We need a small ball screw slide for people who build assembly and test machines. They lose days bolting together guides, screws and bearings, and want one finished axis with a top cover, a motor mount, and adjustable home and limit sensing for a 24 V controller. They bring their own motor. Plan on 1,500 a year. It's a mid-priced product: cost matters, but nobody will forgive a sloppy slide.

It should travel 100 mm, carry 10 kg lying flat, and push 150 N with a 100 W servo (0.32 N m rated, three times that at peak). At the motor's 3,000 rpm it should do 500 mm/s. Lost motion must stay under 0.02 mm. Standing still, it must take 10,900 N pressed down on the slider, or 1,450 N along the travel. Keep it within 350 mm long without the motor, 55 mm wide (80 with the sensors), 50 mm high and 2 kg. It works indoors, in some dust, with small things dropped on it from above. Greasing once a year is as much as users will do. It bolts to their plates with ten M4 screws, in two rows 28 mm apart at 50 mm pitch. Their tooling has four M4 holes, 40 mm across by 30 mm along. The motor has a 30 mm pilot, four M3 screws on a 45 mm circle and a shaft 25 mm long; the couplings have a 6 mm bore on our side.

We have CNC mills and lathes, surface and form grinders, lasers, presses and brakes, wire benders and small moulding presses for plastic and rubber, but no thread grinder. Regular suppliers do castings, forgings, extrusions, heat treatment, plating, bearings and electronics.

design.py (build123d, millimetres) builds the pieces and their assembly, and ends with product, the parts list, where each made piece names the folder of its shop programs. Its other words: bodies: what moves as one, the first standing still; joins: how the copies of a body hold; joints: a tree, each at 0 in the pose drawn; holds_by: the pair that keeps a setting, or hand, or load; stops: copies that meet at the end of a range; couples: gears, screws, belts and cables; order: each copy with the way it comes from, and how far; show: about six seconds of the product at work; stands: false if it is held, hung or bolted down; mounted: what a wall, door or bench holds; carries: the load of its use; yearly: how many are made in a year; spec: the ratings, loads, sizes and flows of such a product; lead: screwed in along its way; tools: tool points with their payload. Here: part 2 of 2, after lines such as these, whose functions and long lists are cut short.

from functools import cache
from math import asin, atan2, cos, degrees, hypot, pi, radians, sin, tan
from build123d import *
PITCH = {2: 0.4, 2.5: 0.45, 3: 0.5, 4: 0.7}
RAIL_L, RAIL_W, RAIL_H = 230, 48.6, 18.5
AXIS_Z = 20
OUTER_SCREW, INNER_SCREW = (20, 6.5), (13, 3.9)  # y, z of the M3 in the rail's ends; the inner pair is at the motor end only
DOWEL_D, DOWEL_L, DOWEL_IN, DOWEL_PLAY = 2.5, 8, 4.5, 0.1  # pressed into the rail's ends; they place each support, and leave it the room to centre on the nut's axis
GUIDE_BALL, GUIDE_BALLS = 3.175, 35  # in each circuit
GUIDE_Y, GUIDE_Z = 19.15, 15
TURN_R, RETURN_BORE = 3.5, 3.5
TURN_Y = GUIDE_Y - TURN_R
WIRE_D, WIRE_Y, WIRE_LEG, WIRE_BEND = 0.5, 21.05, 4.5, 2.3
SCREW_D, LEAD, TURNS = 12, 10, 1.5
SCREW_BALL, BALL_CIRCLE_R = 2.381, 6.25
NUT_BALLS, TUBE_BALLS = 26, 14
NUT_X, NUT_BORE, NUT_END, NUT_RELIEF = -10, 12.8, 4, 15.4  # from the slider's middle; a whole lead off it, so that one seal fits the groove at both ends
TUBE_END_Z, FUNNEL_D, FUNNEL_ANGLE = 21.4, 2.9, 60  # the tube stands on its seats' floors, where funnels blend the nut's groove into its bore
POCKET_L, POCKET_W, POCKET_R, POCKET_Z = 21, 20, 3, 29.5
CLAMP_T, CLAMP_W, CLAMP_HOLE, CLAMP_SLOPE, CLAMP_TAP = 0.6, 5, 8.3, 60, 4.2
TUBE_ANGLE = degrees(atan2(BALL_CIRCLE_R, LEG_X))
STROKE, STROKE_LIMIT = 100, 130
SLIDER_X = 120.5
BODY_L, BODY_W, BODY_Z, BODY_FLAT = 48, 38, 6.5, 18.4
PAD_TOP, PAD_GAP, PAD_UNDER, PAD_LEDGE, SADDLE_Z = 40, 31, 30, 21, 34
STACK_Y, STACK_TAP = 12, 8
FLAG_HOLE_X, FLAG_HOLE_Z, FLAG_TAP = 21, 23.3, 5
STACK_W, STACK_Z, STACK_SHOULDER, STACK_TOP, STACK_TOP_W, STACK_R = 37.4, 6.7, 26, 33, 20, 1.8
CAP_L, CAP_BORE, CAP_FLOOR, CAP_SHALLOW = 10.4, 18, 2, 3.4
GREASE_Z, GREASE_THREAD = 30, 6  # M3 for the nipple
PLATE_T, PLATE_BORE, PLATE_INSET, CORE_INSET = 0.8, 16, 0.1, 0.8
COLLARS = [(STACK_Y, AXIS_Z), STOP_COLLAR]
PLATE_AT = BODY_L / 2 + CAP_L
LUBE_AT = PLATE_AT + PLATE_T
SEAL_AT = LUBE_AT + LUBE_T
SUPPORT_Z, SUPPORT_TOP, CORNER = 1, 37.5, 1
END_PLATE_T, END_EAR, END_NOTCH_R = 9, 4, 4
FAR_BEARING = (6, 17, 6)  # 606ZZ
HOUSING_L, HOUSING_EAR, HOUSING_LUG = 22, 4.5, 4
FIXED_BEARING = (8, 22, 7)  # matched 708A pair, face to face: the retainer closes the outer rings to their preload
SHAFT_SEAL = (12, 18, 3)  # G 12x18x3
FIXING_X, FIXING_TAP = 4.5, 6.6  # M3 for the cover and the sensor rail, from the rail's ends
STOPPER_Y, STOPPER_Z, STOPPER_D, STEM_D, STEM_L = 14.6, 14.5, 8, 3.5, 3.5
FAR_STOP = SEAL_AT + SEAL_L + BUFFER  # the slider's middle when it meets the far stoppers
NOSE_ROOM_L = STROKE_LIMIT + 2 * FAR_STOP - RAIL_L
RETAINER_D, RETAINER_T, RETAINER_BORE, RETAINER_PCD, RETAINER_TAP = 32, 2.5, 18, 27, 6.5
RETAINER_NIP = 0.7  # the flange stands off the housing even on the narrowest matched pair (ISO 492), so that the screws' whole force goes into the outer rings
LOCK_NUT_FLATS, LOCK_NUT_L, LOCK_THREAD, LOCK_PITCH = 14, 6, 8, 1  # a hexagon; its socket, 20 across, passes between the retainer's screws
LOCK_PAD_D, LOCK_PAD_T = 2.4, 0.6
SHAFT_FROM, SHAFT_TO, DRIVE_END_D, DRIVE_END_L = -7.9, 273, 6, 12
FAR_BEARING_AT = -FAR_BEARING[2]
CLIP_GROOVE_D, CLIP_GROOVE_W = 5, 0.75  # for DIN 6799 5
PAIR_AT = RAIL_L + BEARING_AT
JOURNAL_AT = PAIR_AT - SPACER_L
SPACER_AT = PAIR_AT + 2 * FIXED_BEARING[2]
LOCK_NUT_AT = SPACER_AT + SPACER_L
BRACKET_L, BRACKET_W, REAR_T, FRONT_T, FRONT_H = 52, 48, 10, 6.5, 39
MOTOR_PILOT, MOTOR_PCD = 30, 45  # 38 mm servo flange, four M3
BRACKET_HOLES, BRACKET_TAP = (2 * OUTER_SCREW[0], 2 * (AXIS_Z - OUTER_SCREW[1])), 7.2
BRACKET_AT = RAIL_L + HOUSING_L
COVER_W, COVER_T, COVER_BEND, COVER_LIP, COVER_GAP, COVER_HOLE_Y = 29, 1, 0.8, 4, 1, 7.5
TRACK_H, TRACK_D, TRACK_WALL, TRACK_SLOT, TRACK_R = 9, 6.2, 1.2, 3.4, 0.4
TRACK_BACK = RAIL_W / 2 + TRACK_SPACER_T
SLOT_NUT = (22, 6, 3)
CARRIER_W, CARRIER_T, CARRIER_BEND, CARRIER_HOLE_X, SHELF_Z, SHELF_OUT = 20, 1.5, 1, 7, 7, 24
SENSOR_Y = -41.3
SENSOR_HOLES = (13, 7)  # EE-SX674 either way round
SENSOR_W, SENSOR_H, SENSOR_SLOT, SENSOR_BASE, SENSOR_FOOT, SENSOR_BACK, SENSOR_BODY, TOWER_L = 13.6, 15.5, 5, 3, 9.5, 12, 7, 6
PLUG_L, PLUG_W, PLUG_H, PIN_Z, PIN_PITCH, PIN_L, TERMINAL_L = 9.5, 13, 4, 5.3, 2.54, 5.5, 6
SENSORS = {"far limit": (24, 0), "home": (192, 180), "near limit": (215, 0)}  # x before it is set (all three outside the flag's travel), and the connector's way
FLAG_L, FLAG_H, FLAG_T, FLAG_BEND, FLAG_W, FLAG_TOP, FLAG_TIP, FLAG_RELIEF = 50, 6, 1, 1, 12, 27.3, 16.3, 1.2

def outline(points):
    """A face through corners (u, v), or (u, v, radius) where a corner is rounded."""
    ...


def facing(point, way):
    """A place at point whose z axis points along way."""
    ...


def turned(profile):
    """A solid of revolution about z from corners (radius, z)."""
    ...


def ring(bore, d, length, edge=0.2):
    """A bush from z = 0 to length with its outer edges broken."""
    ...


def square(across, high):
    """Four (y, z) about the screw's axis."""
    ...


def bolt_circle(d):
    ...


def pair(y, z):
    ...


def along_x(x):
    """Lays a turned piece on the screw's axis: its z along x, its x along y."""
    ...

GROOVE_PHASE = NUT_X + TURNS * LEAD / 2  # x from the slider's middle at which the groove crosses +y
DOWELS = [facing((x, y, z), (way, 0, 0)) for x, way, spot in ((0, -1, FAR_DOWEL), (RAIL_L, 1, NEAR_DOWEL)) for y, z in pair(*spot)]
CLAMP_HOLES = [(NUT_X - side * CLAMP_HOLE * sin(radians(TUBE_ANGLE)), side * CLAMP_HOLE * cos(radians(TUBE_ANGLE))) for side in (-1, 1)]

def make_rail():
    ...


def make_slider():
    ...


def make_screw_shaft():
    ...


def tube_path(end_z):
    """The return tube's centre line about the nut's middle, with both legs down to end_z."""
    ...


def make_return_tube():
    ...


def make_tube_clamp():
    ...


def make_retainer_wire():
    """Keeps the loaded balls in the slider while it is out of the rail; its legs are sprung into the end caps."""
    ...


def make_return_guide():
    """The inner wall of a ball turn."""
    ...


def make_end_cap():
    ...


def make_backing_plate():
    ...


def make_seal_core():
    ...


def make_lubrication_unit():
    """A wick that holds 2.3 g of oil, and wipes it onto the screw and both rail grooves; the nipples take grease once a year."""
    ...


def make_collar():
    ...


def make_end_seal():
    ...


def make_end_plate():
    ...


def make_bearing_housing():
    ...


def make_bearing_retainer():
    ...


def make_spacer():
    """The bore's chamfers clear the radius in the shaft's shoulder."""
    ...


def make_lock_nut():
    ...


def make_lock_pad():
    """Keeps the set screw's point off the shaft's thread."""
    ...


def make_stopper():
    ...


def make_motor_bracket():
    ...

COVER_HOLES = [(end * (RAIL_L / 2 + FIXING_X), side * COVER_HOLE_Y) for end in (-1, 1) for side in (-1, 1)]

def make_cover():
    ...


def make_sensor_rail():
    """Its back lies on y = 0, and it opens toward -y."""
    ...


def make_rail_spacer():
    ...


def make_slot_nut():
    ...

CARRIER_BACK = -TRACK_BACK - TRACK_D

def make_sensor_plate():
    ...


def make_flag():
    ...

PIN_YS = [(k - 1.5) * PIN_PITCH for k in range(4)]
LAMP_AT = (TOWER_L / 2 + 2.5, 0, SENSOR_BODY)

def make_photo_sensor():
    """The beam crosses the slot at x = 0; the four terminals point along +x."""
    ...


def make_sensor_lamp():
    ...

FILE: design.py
def make_connector():
    with BuildPart() as plug:
        with BuildSketch(Plane.YZ):
            RectangleRounded(PLUG_W, PLUG_H, 0.5)
            with Locations(*[(y, 0) for y in PIN_YS]):
                Rectangle(0.8, 0.27, mode=Mode.SUBTRACT)
        extrude(amount=PLUG_L)
        with Locations((PLUG_L / 2, 0, 0)), Locations((0, 0, -PLUG_H / 2), (0, 0, PLUG_H / 2)):
            Box(PLUG_L - 3, PLUG_W - 4, 0.8, mode=Mode.SUBTRACT)
        # A window over each contact takes its lance
        with Locations(*[(TERMINAL_L + 1, y, 0) for y in PIN_YS]):
            Box(1.2, 0.8, PLUG_H, align=(Align.CENTER, Align.CENTER, Align.MIN), mode=Mode.SUBTRACT)
    return plug.part


def make_connector_pin():
    """A contact with its solder lug; it meets the sensor's terminal inside the connector."""
    with BuildPart() as pin:
        with BuildSketch():
            add(outline([(TERMINAL_L, -0.4), (PLUG_L, -0.4), (PLUG_L, -0.8), (PLUG_L + PIN_L, -0.8, 0.6),
                         (PLUG_L + PIN_L, 0.8, 0.6), (PLUG_L, 0.8), (PLUG_L, 0.4), (TERMINAL_L, 0.4)]))
            with Locations((PLUG_L + PIN_L - 1.4, 0)):
                SlotOverall(1.6, 0.7, mode=Mode.SUBTRACT)
        extrude(amount=0.15, both=True)
    return pin.part


def make_grease_fitting():
    with BuildPart() as fitting:
        with BuildSketch():
            RegularPolygon(4 / 2, 6, major_radius=False)
        extrude(amount=1.7)
        add(turned([*shank(3, GREASE_THREAD), (1.4, 0), (1.4, 2.4), (1.8, 3.2, 1), (1.2, 4.9, 0.6), (0, 4.9)]))
        Hole(0.5)
    return fitting.part


def make_ball(d):
    with BuildPart() as ball:
        Sphere(d / 2)
    return ball.part


def make_inner_ring(bore, d, width):
    return ring(bore, bore + (d - bore) * 0.28, width)


def make_outer_ring(bore, d, width):
    """The outer ring with what runs inside it, set back from both faces."""
    inner, lip, edge = (bore + (d - bore) * 0.28) / 2 + 0.05, (d - (d - bore) * 0.26) / 2, 0.3
    return turned([(inner, edge), (lip, edge), (lip, 0), (d / 2 - edge, 0), (d / 2, edge),
                   (d / 2, width - edge), (d / 2 - edge, width), (lip, width), (lip, width - edge), (inner, width - edge)])


def make_shaft_seal():
    """As sold: its rim is larger than the seat, and its lip smaller than the shaft."""
    bore, d, width = SHAFT_SEAL[0] - 0.4, SHAFT_SEAL[1] + 0.25, SHAFT_SEAL[2]
    return turned([(bore / 2 + 1, 0), (d / 2, 0), (d / 2, width - 0.3), (d / 2 - 0.3, width), (d / 2 - 1.2, width), (d / 2 - 1.2, 1), (bore / 2 + 1.6, 1),
                   (bore / 2 + 1, width - 0.3), (bore / 2, width - 0.3), (bore / 2, width - 1)])


def make_clip():
    with BuildPart() as clip:
        with BuildSketch():
            Circle(11 / 2)
            Circle(CLIP_GROOVE_D / 2, mode=Mode.SUBTRACT)
            add(outline([(0, -2.05), (2, -2.05), (5.6, -2.2), (5.6, 2.2), (2, 2.05), (0, 2.05)]), mode=Mode.SUBTRACT)
        extrude(amount=0.7)
    return clip.part


def shank(d, length):
    return [(0, -length), (0.38 * d, -length), (d / 2, 0.12 * d - length), (d / 2, 0)]


def make_pan_screw(d, length):
    head, high = {2: (4, 1.6), 2.5: (5, 2.1), 3: (5.6, 2.4)}[d]
    with BuildPart() as screw:
        add(turned([*shank(d, length), (head / 2, 0), (head / 2, high, 0.55 * high), (0, high)]))
        with BuildSketch(Plane.XY.offset(high)):
            Rectangle(d, d / 4)
            Rectangle(d / 4, d)
        extrude(amount=-0.55 * high, mode=Mode.SUBTRACT)
    return screw.part


def make_cap_screw(d, length):
    head, key = {2.5: (4.5, 2), 3: (5.5, 2.5), 4: (7, 3)}[d]
    with BuildPart() as screw:
        add(turned([*shank(d, length), (head / 2, 0), (head / 2, 0.9 * d), (head / 2 - 0.1 * d, d), (0, d)]))
        with BuildSketch(Plane.XY.offset(d)):
            RegularPolygon(key / 2, 6, major_radius=False)
        extrude(amount=-0.55 * d, mode=Mode.SUBTRACT)
    return screw.part


def make_set_screw():
    with BuildPart() as screw:
        add(turned([*shank(3, 3), (0, 0)]))
        with BuildSketch():
            RegularPolygon(1.5 / 2, 6, major_radius=False)
        extrude(amount=-1.2, mode=Mode.SUBTRACT)
    return screw.part


def make_dowel():
    return turned([(0, 0), (DOWEL_D / 2 - 0.25, 0), (DOWEL_D / 2, 0.25), (DOWEL_D / 2, DOWEL_L - 0.25), (DOWEL_D / 2 - 0.25, DOWEL_L), (0, DOWEL_L)])


WASHER_T = 0.5


def make_washer():
    return ring(3.2, 7, WASHER_T, 0.05)


# ---------------------------------------------------------------- where the balls lie (from the slider's middle)

def guide_balls():
    """Both closed circuits: along the groove, round one cap, back through the bore and round the other cap."""
    half, places = BODY_L + pi * TURN_R, []
    for k in range(GUIDE_BALLS):
        back, run = divmod((k + 0.5) * 2 * half / GUIDE_BALLS, half)
        swing, way = max(run - BODY_L, 0) / TURN_R, 1 - 2 * back
        places.append((way * (min(run, BODY_L) - BODY_L / 2 + TURN_R * sin(swing)), TURN_Y + way * TURN_R * cos(swing)))
    return [(x, side * y, GUIDE_Z) for side in (-1, 1) for x, y in places]


def nut_balls(overrun=6):
    """The loaded turns, and overrun degrees more toward each leg of the tube."""
    angles = [overrun - k * (TURNS * 360 + 2 * overrun) / (NUT_BALLS - 1) for k in range(NUT_BALLS)]
    return [(GROOVE_PHASE + LEAD * a / 360, BALL_CIRCLE_R * cos(radians(a)), AXIS_Z + BALL_CIRCLE_R * sin(radians(a))) for a in angles]


def tube_ball(k):
    """The middle of ball k in the return tube."""
    return tube_path(TUBE_END_Z + 1.8) @ (k / (TUBE_BALLS - 1)) + Vector(NUT_X, 0, 0)


def way_out_of_tube(k, steps=4):
    """Short moves that take ball k along the tube and out of its nearer leg."""
    way, last = (-1, 0) if k < TUBE_BALLS / 2 else (1, TUBE_BALLS - 1)
    spots = [tube_ball(k + way * n / steps) for n in range(steps * abs(last - k) + 1)]
    return [list(b - a) for a, b in zip(spots, spots[1:])] + [[0, 0, -6]]


if __name__ == "__main__":
    slider_at = Pos(SLIDER_X, 0, 0)
    ends = [slider_at, slider_at * Rot(0, 0, 180)]
    carriers = [Pos(x, 0, 0) for x, _ in SENSORS.values()]
    sensors = [Pos(x, SENSOR_Y, SHELF_Z) * Rot(0, 0, turn) for x, turn in SENSORS.values()]
    plugs = [sensor * Pos(SENSOR_BACK, 0, PIN_Z) for sensor in sensors]
    track_holes = (-FIXING_X, RAIL_L + FIXING_X)
    outward, to_motor, to_far = (0, -1, 0), (1, 0, 0), (-1, 0, 0)

    guide_ball, screw_ball = make_ball(GUIDE_BALL), make_ball(SCREW_BALL)
    cap, return_guide, wire = make_end_cap(), make_return_guide(), make_retainer_wire()
    backing, lube, collar, core, seal = make_backing_plate(), make_lubrication_unit(), make_collar(), make_seal_core(), make_end_seal()
    stopper, sensor_plate, slot_nut, rail_spacer = make_stopper(), make_sensor_plate(), make_slot_nut(), make_rail_spacer()
    dowel, spacer = make_dowel(), make_spacer()
    m3x5, m3x6, m3x10 = make_pan_screw(3, 5), make_pan_screw(3, 6), make_cap_screw(3, 10)

    assembly = Compound(children=[
        Location() * make_rail(),  # Rail-1
        Location() * make_end_plate(),  # End plate-1
        Pos(RAIL_L, 0, 0) * make_bearing_housing(),  # Bearing housing-1
        Pos(BRACKET_AT, 0, 0) * make_motor_bracket(),  # Motor bracket-1
        Pos(RAIL_L / 2, 0, SUPPORT_TOP) * make_cover(),  # Cover-1
        *[place * Pos(0, 0, -DOWEL_IN) * dowel for place in DOWELS],  # Dowel
        *[facing((-END_EAR, y, z), to_far) * m3x10 for y, z in pair(*OUTER_SCREW)],  # End plate screw
        *[facing((RAIL_L + HOUSING_EAR, y, z), to_motor) * m3x10 for y, z in pair(*OUTER_SCREW) + pair(*INNER_SCREW)],  # Housing screw
        *[facing((BRACKET_AT + REAR_T, y, z), to_motor) * make_cap_screw(4, 16) for y, z in square(*BRACKET_HOLES)],  # Bracket screw
        *[facing((BRACKET_AT + BRACKET_L, y, z), to_motor) * m3x10 for y, z in bolt_circle(MOTOR_PCD)],  # Motor screw
        *[Pos(RAIL_L / 2 + x, y, SUPPORT_TOP + COVER_T) * make_washer() for x, y in COVER_HOLES],  # Cover washer
        *[Pos(RAIL_L / 2 + x, y, SUPPORT_TOP + COVER_T + WASHER_T) * m3x6 for x, y in COVER_HOLES],  # Cover screw
        *[facing((x, y, z), way) * stopper for x, way in ((0, to_motor), (RAIL_L + NOSE_ROOM_L, to_far)) for y, z in pair(STOPPER_Y, STOPPER_Z)],  # Stopper

        along_x(0) * make_screw_shaft(),  # Screw shaft-1
        along_x(FAR_BEARING_AT) * make_inner_ring(*FAR_BEARING),  # Far bearing inner ring-1
        along_x(FAR_BEARING_AT) * make_outer_ring(*FAR_BEARING),  # Far bearing outer ring-1
        along_x(FAR_BEARING_AT - 0.7) * make_clip(),  # Snap ring-1
        along_x(RAIL_L + NOSE_ROOM_L) * make_shaft_seal(),  # Shaft seal-1
        *[along_x(PAIR_AT + k * FIXED_BEARING[2]) * make_inner_ring(*FIXED_BEARING) for k in (0, 1)],  # Fixed bearing inner ring
        *[along_x(PAIR_AT + k * FIXED_BEARING[2]) * make_outer_ring(*FIXED_BEARING) for k in (0, 1)],  # Fixed bearing outer ring
        along_x(BRACKET_AT + RETAINER_NIP) * make_bearing_retainer(),  # Bearing retainer-1
        *[facing((BRACKET_AT + RETAINER_NIP + RETAINER_T, y, z), to_motor) * make_cap_screw(2.5, 8) for y, z in bolt_circle(RETAINER_PCD)],  # Retainer screw
        *[along_x(x) * spacer for x in (JOURNAL_AT, SPACER_AT)],  # Spacer
        along_x(LOCK_NUT_AT) * make_lock_nut(),  # Lock nut-1
        Pos(LOCK_NUT_AT + LOCK_NUT_L / 2, 0, AXIS_Z + LOCK_THREAD / 2) * make_lock_pad(),  # Lock pad-1
        Pos(LOCK_NUT_AT + LOCK_NUT_L / 2, 0, AXIS_Z + LOCK_THREAD / 2 + LOCK_PAD_T + 3) * make_set_screw(),  # Set screw-1

        slider_at * make_slider(),  # Slider-1
        *[slider_at * Pos(place) * guide_ball for place in guide_balls()],  # Guide ball
        *[slider_at * Pos(place) * screw_ball for place in nut_balls() + [tube_ball(k) for k in range(TUBE_BALLS)]],  # Screw ball
        slider_at * Pos(NUT_X, 0, 0) * make_return_tube(),  # Return tube-1
        slider_at * Pos(NUT_X, 0, POCKET_Z) * Rot(0, 0, TUBE_ANGLE + 90) * make_tube_clamp(),  # Tube clamp-1
        *[slider_at * Pos(x, y, POCKET_Z + CLAMP_T) * make_pan_screw(2, 4) for x, y in CLAMP_HOLES],  # Clamp screw
        *[end * Pos(BODY_L / 2, 0, 0) * cap for end in ends],  # End cap
        *[end * Pos(BODY_L / 2, y, z) * return_guide for end in ends for y, z in pair(TURN_Y, GUIDE_Z)],  # Return guide
        *[end * facing(((BODY_L + CAP_L) / 2, STACK_TOP_W / 2, GREASE_Z), (0, 1, 0)) * make_grease_fitting() for end in ends],  # Grease fitting
        *[end * Pos(0, WIRE_Y, GUIDE_Z) * wire for end in ends],  # Retainer wire
        *[end * Pos(PLATE_AT, 0, 0) * backing for end in ends],  # Backing plate
        *[end * Pos(LUBE_AT, 0, 0) * lube for end in ends],  # Lubrication unit
        *[end * facing((LUBE_AT, y, z), to_motor) * collar for end in ends for spot in COLLARS for y, z in pair(*spot)],  # Collar
        *[end * Pos(SEAL_AT, 0, 0) * core for end in ends],  # Seal core
        *[end * Pos(SEAL_AT, 0, 0) * seal for end in ends],  # End seal
        *[end * facing((SEAL_AT + PLATE_T, y, z), to_motor) * make_pan_screw(2.5, 25) for end in ends for y, z in pair(STACK_Y, AXIS_Z)],  # Stack screw
        slider_at * make_flag(),  # Flag-1
        *[slider_at * facing((x, -BODY_W / 2 - FLAG_T, z), outward) * m3x5 for x, z in pair(FLAG_HOLE_X, FLAG_HOLE_Z)],  # Flag screw

        Pos(RAIL_L / 2, -TRACK_BACK, AXIS_Z) * make_sensor_rail(),  # Sensor rail-1
        *[facing((x, -RAIL_W / 2, AXIS_Z), outward) * rail_spacer for x in track_holes],  # Rail spacer
        *[facing((x, -TRACK_BACK - TRACK_WALL, AXIS_Z), outward) * make_pan_screw(3, 8) for x in track_holes],  # Sensor rail screw
        *[carrier * Pos(0, CARRIER_BACK + TRACK_WALL, AXIS_Z) * Rot(-90, 0, 0) * slot_nut for carrier in carriers],  # Slot nut
        *[carrier * sensor_plate for carrier in carriers],  # Sensor plate
        *[carrier * facing((x, CARRIER_BACK - CARRIER_T, z), outward) * m3x6 for carrier in carriers for x, z in pair(CARRIER_HOLE_X, AXIS_Z)],  # Plate screw
        *[sensor * make_photo_sensor() for sensor in sensors],  # Photo sensor
        *[sensor * Pos(LAMP_AT) * make_sensor_lamp() for sensor in sensors],  # Sensor lamp
        *[sensor * Pos(-SENSOR_HOLES[0] / 2, y, z) * m3x6 for sensor in sensors for y, z in pair(SENSOR_HOLES[1] / 2, SENSOR_BASE)],  # Sensor screw
        *[plug * make_connector() for plug in plugs],  # Connector
        *[plug * Pos(0, y, 0) * make_connector_pin() for plug in plugs for y in PIN_YS],  # Connector pin
    ])


# ---------------------------------------------------------------- product

def copies(piece, *numbers):
    return [f"{piece}-{n}" for n in numbers]


def all_of(piece, count):
    return copies(piece, *range(1, count + 1))


def made(name, material, finish, **more):
    return {name: {"folder": name.lower().replace(" ", "_"), "material": material, "finish": finish, **more}}


def put(names, way, travel):
    return {"put": names, "from": list(way), "travel": travel}


def guide_balls_where(test, way=1):
    """The guide balls whose x and y pass the test, in their order along way."""
    return [f"Guide ball-{n}" for n, (x, y, _) in sorted(enumerate(guide_balls(), 1), key=lambda ball: way * ball[1][0]) if test(x, y)]


def cap_steps(n, way):
    """An end cap with its balls, return guides and grease fitting; way is the end that it goes on."""
    return {"group": f"cap {n}", "steps": [
        {"put": [f"End cap-{n}"]},
        put([f"Grease fitting-{n}"], (0, way, 0), 8),
        *[put([ball], (-way, 0, 0), 10) for ball in guide_balls_where(lambda x, y: way * x > BODY_L / 2, -way)],
        put(copies("Return guide", 2 * n - 1, 2 * n), (-way, 0, 0), 6)]}


def stack_steps(n, way):
    return [put([f"Backing plate-{n}"], (way, 0, 0), 140),
            put([f"Lubrication unit-{n}"], (way, 0, 0), 140),  # soaked in slideway oil
            put(copies("Collar", *range(4 * n - 3, 4 * n + 1)), (way, 0, 0), 10),
            {"put": [f"@seal {n}"], "path": [[140 * way, 0, 0]], "lead": LEAD, "at": [SLIDER_X, 0, AXIS_Z]},  # screwed on, with its tooth in the groove
            put(copies("Stack screw", 2 * n - 1, 2 * n), (way, 0, 0), 35)]


def sensor_copies(n):
    return [f"Slot nut-{n}", f"Sensor plate-{n}", f"Photo sensor-{n}", f"Sensor lamp-{n}", f"Connector-{n}",
            *copies("Plate screw", 2 * n - 1, 2 * n), *copies("Sensor screw", 2 * n - 1, 2 * n), *copies("Connector pin", *range(4 * n - 3, 4 * n + 1))]


def sensor_steps(n, turn):
    return [{"group": f"sensor {n}", "steps": [
                {"put": [f"Sensor plate-{n}"]},
                put([f"Photo sensor-{n}", f"Sensor lamp-{n}"], (0, 0, 1), 25),
                put(copies("Sensor screw", 2 * n - 1, 2 * n), (0, 0, 1), 20),
                put([f"Connector-{n}", *copies("Connector pin", *range(4 * n - 3, 4 * n + 1))], (round(cos(radians(turn))), 0, 0), 10)]},
            put([f"@sensor {n}"], (0, -1, 0), 30),
            put(copies("Plate screw", 2 * n - 1, 2 * n), (0, -1, 0), 20)]


UP, X, BACK, NEAR, FAR = (0, 0, 1), (1, 0, 0), (-1, 0, 0), (0, -1, 0), (0, 1, 0)
TRAVEL = [FAR_STOP - SLIDER_X, FAR_STOP + STROKE_LIMIT - SLIDER_X]
OVERTRAVEL = (STROKE_LIMIT - STROKE) / 2
FEED_X = GROOVE_PHASE + LEAD / 4 - 3 * LEAD  # where the screw's groove lies on top just outside the slider: the balls are fed in there
FAR_AT, HOME_AT, NEAR_AT = (x for x, _ in SENSORS.values())
NUT_ROOM = FIXING_X - 2.8 - SLOT_NUT[0] / 2  # a slot nut stops at the head of the sensor rail's screw
PIN_GAP, NUT_GAP = HOME_AT - FAR_AT - 2 * (SENSOR_BACK + PLUG_L + PIN_L), NEAR_AT - HOME_AT - SLOT_NUT[0]
SETTINGS = {"far limit": {"range": [-NUT_ROOM - FAR_AT, PIN_GAP]},
            "home": {"range": [-PIN_GAP, NUT_GAP]},
            "near limit": {"range": [-PIN_GAP - NUT_GAP, RAIL_L + NUT_ROOM - NEAR_AT], "after": {"home setting": -PIN_GAP}}}
DEGREES_A_MM = -360 / LEAD
BLACK_STEEL, BLACK_PLATED, BLACK_ALUMINIUM = "blackened steel", "#1b1f1e chrome", "#1b1f1e anodised"
SENSOR = "slot photo sensor EE-SX674, 5-24 V DC, 35 mA, NPN output 100 mA"
CONNECTOR = "4-pin solder connector EE-1001"
FIXED = "angular contact ball bearing 708A 8x22x7, of a matched DF pair with light preload"
FLOATING = "deep groove ball bearing 606ZZ 6x17x6"

# Electrics: the actuator is sold without motor, coupling, drive or cables; the buyer's servo (30 to 100 W, with its encoder and brake) goes on the bracket.
# Each sensor takes 5-24 V DC, 35 mA from the buyer's controller at its connector's lugs (+, L, OUT, -), and switches 100 mA: two limits and home.
product = {
    "name": "Ball screw linear actuator, 100 mm stroke",
    "yearly": 1500,
    "pieces": {
        **made("Rail", "steel C45", BLACK_PLATED),
        **made("Slider", "case-hardening steel 16MnCr5", BLACK_PLATED),
        **made("Screw shaft", "hardened shaft steel", "polished steel",
               threads=[{"male": True, "d": LOCK_THREAD, "pitch": LOCK_PITCH, "from": [0, 0, LOCK_NUT_AT], "to": [0, 0, SHAFT_TO - DRIVE_END_L]}]),
        **made("Return tube", "stainless steel 304", "stainless steel"),
        **made("Tube clamp", "stainless steel 304", "stainless steel", flexible=True),
        **made("Retainer wire", "stainless spring steel 301", "stainless steel", flexible=True),
        **made("End cap", "acetal (POM)", "black plastic"),
        **made("Return guide", "acetal (POM)", "black plastic"),
        **made("Backing plate", "steel DC01", BLACK_STEEL),
        **made("Lubrication unit", "felt", "#c9d8b4 felt"),
        **made("Collar", "free-cutting steel 11SMnPb30", BLACK_STEEL),
        **made("Seal core", "steel DC01", BLACK_STEEL),
        **made("End seal", "rubber NBR", "black rubber"),
        **made("Stopper", "rubber NBR", "black rubber"),  # 90 Shore A
        **made("End plate", "aluminium 6061-T6", BLACK_ALUMINIUM),
        **made("Bearing housing", "aluminium 6061-T6", BLACK_ALUMINIUM),
        **made("Bearing retainer", "free-cutting steel 11SMnPb30", BLACK_STEEL),
        **made("Spacer", "steel C45", "polished steel"),
        **made("Lock nut", "steel C45", BLACK_STEEL,
               threads=[{"male": False, "d": LOCK_THREAD, "pitch": LOCK_PITCH, "from": [0, 0, 0], "to": [0, 0, LOCK_NUT_L]}]),
        **made("Lock pad", "brass C360", "brass"),
        **made("Motor bracket", "aluminium 6061-T6", BLACK_ALUMINIUM),
        **made("Cover", "steel DC01", "#202523 paint"),
        **made("Sensor rail", "aluminium 6063-T6", "aluminium"),
        **made("Rail spacer", "stainless steel 304", "stainless steel"),
        **made("Slot nut", "mild steel S235", "zinc steel"),
        **made("Sensor plate", "steel DC01", "nickel"),
        **made("Flag", "steel DC01", "nickel"),
        "Guide ball": {"bought": f"BALL {GUIDE_BALL}"},
        "Screw ball": {"bought": f"BALL {SCREW_BALL}"},

        "Grease fitting": {"bought": "grease nipple M3", "material": "brass", "finish": "brass", "grams": 0.6,
                           "threads": [{"male": True, "d": 3, "pitch": PITCH[3], "from": [0, 0, 0], "to": [0, 0, -GREASE_THREAD]}]},
        "Fixed bearing inner ring": {"bought": FIXED, "material": "steel", "finish": "steel", "grams": 4},
        "Fixed bearing outer ring": {"bought": FIXED, "material": "steel", "finish": "steel", "grams": 8},
        "Far bearing inner ring": {"bought": FLOATING, "material": "steel", "finish": "steel", "grams": 2},
        "Far bearing outer ring": {"bought": FLOATING, "material": "steel", "finish": "steel", "grams": 4},
        "Shaft seal": {"bought": "shaft seal G 12x18x3 NBR", "material": "rubber NBR", "finish": "black rubber", "grams": 1},
        "Dowel": {"bought": f"ISO2338 {DOWEL_D}x{DOWEL_L}"},
        "Snap ring": {"bought": "DIN6799 5"},
        "Photo sensor": {"bought": SENSOR, "material": "PBT", "finish": "black plastic", "grams": 3},
        "Sensor lamp": {"bought": SENSOR, "material": "PC", "finish": "#e6d2cc plastic", "grams": 0.01},
        "Connector": {"bought": CONNECTOR, "material": "PBT", "finish": "black plastic", "grams": 0.7},
        "Connector pin": {"bought": CONNECTOR, "material": "brass", "finish": "nickel", "grams": 0.03},
        "End plate screw": {"bought": "ISO4762 M3x10", "finish": BLACK_STEEL},
        "Housing screw": {"bought": "ISO4762 M3x10", "finish": BLACK_STEEL},
        "Bracket screw": {"bought": "ISO4762 M4x16", "finish": BLACK_STEEL},
        "Motor screw": {"bought": "ISO4762 M3x10", "finish": BLACK_STEEL},
        "Retainer screw": {"bought": "ISO4762 M2.5x8", "finish": BLACK_STEEL},
        "Set screw": {"bought": "ISO4026 M3x3", "finish": BLACK_STEEL},
        "Clamp screw": {"bought": "ISO7045 M2x4", "finish": "brass"},
        "Stack screw": {"bought": "ISO7045 M2.5x25", "finish": "nickel"},
        "Cover screw": {"bought": "ISO7045 M3x6", "finish": "nickel"},
        "Cover washer": {"bought": "ISO7089 M3", "finish": "nickel"},
        "Sensor rail screw": {"bought": "ISO7045 M3x8", "finish": "nickel"},
        "Flag screw": {"bought": "ISO7045 M3x5", "finish": "nickel"},
        "Plate screw": {"bought": "ISO7045 M3x6", "finish": "nickel"},
        "Sensor screw": {"bought": "ISO7045 M3x6", "finish": "nickel"},
    },
    "bodies": {
        "frame": ["Rail-1"],
        "screw": ["Screw shaft-1", "Far bearing inner ring-1", "Snap ring-1", *all_of("Fixed bearing inner ring", 2), *all_of("Spacer", 2), "Lock nut-1", "Lock pad-1", "Set screw-1"],
        "slider": ["Slider-1", "Return tube-1", "Tube clamp-1", "Flag-1", *all_of("Guide ball", 2 * GUIDE_BALLS), *all_of("Screw ball", NUT_BALLS + TUBE_BALLS),
                   *[name for piece in ("Clamp screw", "End cap", "Grease fitting", "Retainer wire", "Backing plate", "Lubrication unit",
                                        "Seal core", "End seal", "Flag screw") for name in all_of(piece, 2)],
                   *all_of("Return guide", 4), *all_of("Collar", 8), *all_of("Stack screw", 4)],
        **{f"{name} sensor": sensor_copies(n) for n, name in enumerate(SENSORS, 1)},
    },
    "joins": [
        *[[f"Stopper-{n}", "End plate-1" if n < 3 else "Bearing housing-1", "press"] for n in range(1, 5)],
        *[[dowel, "Rail-1", "press"] for dowel in all_of("Dowel", 4)],
        ["Shaft seal-1", "Bearing housing-1", "press"],
        ["Far bearing inner ring-1", "Screw shaft-1", "press"],
        ["Snap ring-1", "Screw shaft-1", "snap"],
        *[[f"End seal-{n}", f"Seal core-{n}", "overmould"] for n in (1, 2)],
        *[[f"Connector-{n}", f"Photo sensor-{n}", "press"] for n in (1, 2, 3)],  # plugged on by hand, and held by its spring contacts
    ],
    "joints": [
        # The buyer's motor turns the screw, and its brake holds it: the ball screw doesn't lock itself
        {"name": "screw", "type": "hinge", "on": "frame", "moves": "screw", "at": [PAIR_AT + FIXED_BEARING[2], 0, AXIS_Z], "axis": X,
         "range": [TRAVEL[1] * DEGREES_A_MM, TRAVEL[0] * DEGREES_A_MM]},
        {"name": "travel", "type": "slide", "on": "frame", "moves": "slider", "at": [SLIDER_X, 0, GUIDE_Z], "axis": X, "range": TRAVEL},
        # Each sensor is slid along its rail by hand to its switching point, and clamped there by its two screws
        *[{"name": f"{name} setting", "type": "slide", "on": "frame", "moves": f"{name} sensor", "at": [x, CARRIER_BACK, AXIS_Z], "axis": X,
           "holds_by": [f"Slot nut-{n}", "Sensor rail-1"], **SETTINGS[name]} for n, (name, (x, _)) in enumerate(SENSORS.items(), 1)],
    ],
    "couples": [{"follows": "travel", "drive": "screw", "ratio": 1 / DEGREES_A_MM, "between": ["Screw ball-13", "Screw shaft-1"]}],
    "stops": [{"joint": "travel", "at": TRAVEL[0], "between": ["End seal-2", "Stopper-1"]},
              {"joint": "travel", "at": TRAVEL[1], "between": ["End seal-1", "Stopper-3"]}],
    "tools": [{"on": "Slider-1", "at": [SLIDER_X, 0, PAD_TOP], "payload_kg": 10}],
    "order": [
        {"group": "filled tube", "steps": [
            {"put": ["Return tube-1"]},
            *[{"put": [f"Screw ball-{NUT_BALLS + 1 + k}"], "path": way_out_of_tube(k)} for k in sorted(range(TUBE_BALLS), key=lambda k: abs(k - TUBE_BALLS // 2))]]},
        *[{"group": f"seal {n}", "steps": [{"put": [f"Seal core-{n}"]}, put([f"End seal-{n}"], way, 10)]} for n, way in ((1, X), (2, BACK))],
        cap_steps(1, 1),
        cap_steps(2, -1),
        {"group": "carriage", "steps": [
            {"put": ["Slider-1"]},
            put(["Screw shaft-1"], X, 170),
            *[{"put": [f"Screw ball-{n}"], "path": [[FEED_X - x, 0, 0], [0, 0, 20]], "lead": LEAD, "at": [SLIDER_X, 0, AXIS_Z]} for n, (x, _, _) in enumerate(nut_balls(), 1)],
            put(["@filled tube"], UP, 20),
            put(["Tube clamp-1"], UP, 15),
            put(all_of("Clamp screw", 2), UP, 15),  # these, the stack screws and the flag screws go in with thread locker
            put(["@cap 2"], BACK, 140),
            *[put([ball], X, 60) for ball in guide_balls_where(lambda x, y: abs(x) <= BODY_L / 2 and abs(y) < TURN_Y)],
            put(["@cap 1"], X, 140),
            *[put([ball], FAR, 10) for ball in guide_balls_where(lambda x, y: abs(x) <= BODY_L / 2 and y > TURN_Y)],
            put(["Retainer wire-1"], FAR, 10),
            *[put([ball], NEAR, 10) for ball in guide_balls_where(lambda x, y: abs(x) <= BODY_L / 2 and y < -TURN_Y)],
            put(["Retainer wire-2"], NEAR, 10),
            *stack_steps(1, 1),
            *stack_steps(2, -1)]},
        {"group": "fixed support", "steps": [
            {"put": ["Bearing housing-1"]},
            put(["Shaft seal-1"], BACK, 10),
            put(copies("Stopper", 3, 4), BACK, 10),
            *[put([f"Fixed bearing outer ring-{n}", f"Fixed bearing inner ring-{n}"], X, 25) for n in (1, 2)],
            put(["Bearing retainer-1"], X, 10),
            put(all_of("Retainer screw", 4), X, 12)]},  # crosswise to 0.4 N m, with thread locker
        {"group": "far support", "steps": [{"put": ["End plate-1"]}, put(copies("Stopper", 1, 2), X, 8)]},
        {"put": ["Rail-1"]},
        put(copies("Dowel", 1, 2), BACK, 10),
        put(copies("Dowel", 3, 4), X, 10),
        put(["@carriage"], X, 245),
        put(["Spacer-1"], X, 45),
        put(["@fixed support"], X, 55),
        # The outer two are laid into their notches, and driven through the bracket's threads
        {"put": all_of("Housing screw", 4)[:1], "path": [[10.2, 0, 0], [0, -12, 0]]},
        {"put": all_of("Housing screw", 4)[1:2], "path": [[10.2, 0, 0], [0, 12, 0]]},
        put(copies("Housing screw", 3, 4), X, 25),
        put(["Spacer-2"], X, 30),
        put(["Lock nut-1"], X, 25),
        put(["Lock pad-1"], UP, 10),
        put(["Set screw-1"], UP, 10),
        put(["Far bearing inner ring-1", "Far bearing outer ring-1"], BACK, 12),
        put(["Snap ring-1"], NEAR, 12),
        put(["@far support"], BACK, 15),
        # The slider is run to each end in turn, so that the screw centres that support, whose screws are tightened there
        put(all_of("End plate screw", 2), BACK, 15),
        put(["Motor bracket-1"], X, 30),
        *[{"put": [f"Bracket screw-{n}"], "path": [[17, 0, 0], [0, 12 * y / abs(y), 0]]} for n, (y, _) in enumerate(square(*BRACKET_HOLES), 1)],
        put(all_of("Motor screw", 4), X, 16),  # parked in the flange until the motor goes on
        put(["Flag-1"], NEAR, 30),
        put(all_of("Flag screw", 2), NEAR, 15),
        {"group": "track", "steps": [{"put": ["Sensor rail-1"]}, put(["Slot nut-1"], BACK, 50), put(["Slot nut-2"], X, 65), put(["Slot nut-3"], X, 40)]},
        put(all_of("Rail spacer", 2), NEAR, 10),
        {"put": ["@track"], "path": [[0, -2, 0], [0, 0, -30]]},
        put(all_of("Sensor rail screw", 2), NEAR, 15),
        *[step for n, (_, turn) in enumerate(SENSORS.values(), 1) for step in sensor_steps(n, turn)],
        put(["Cover-1"], UP, 15),
        put(all_of("Cover washer", 4), UP, 10),
        put(all_of("Cover screw", 4), UP, 12),
    ],
    "show": [{"move": {"far limit setting": 30, "home setting": -39, "near limit setting": -39}, "seconds": 1},
             {"move": {"screw": (TRAVEL[1] - OVERTRAVEL) * DEGREES_A_MM}, "seconds": 1.5},
             {"move": {"screw": (TRAVEL[0] + OVERTRAVEL) * DEGREES_A_MM}, "seconds": 3},
             {"move": {"screw": 0}, "seconds": 1.5}],
    "stands": False,
    "mounted": ["Rail-1"],
    "carries": [{"on": ["Slider-1"], "newtons": 100}],
    "spec": {
        "grams": 1800,
        "mates": [["Motor bracket-1", f"PCD {MOTOR_PCD}"]],
        "work": [{"drive": "screw", "by": "motor", "out": "travel", "travel": STROKE_LIMIT, "newtons": 150, "rated": 320}],  # with the buyer's 100 W servo
        "loads": [{"on": "Slider-1", "newtons": 10900, "way": [0, 0, -1], "at": [SLIDER_X, 0, PAD_TOP]},
                  {"on": "Slider-1", "newtons": 1450, "way": list(X), "at": [SLIDER_X, 0, AXIS_Z]}],  # the support bearings' limit
    },
}
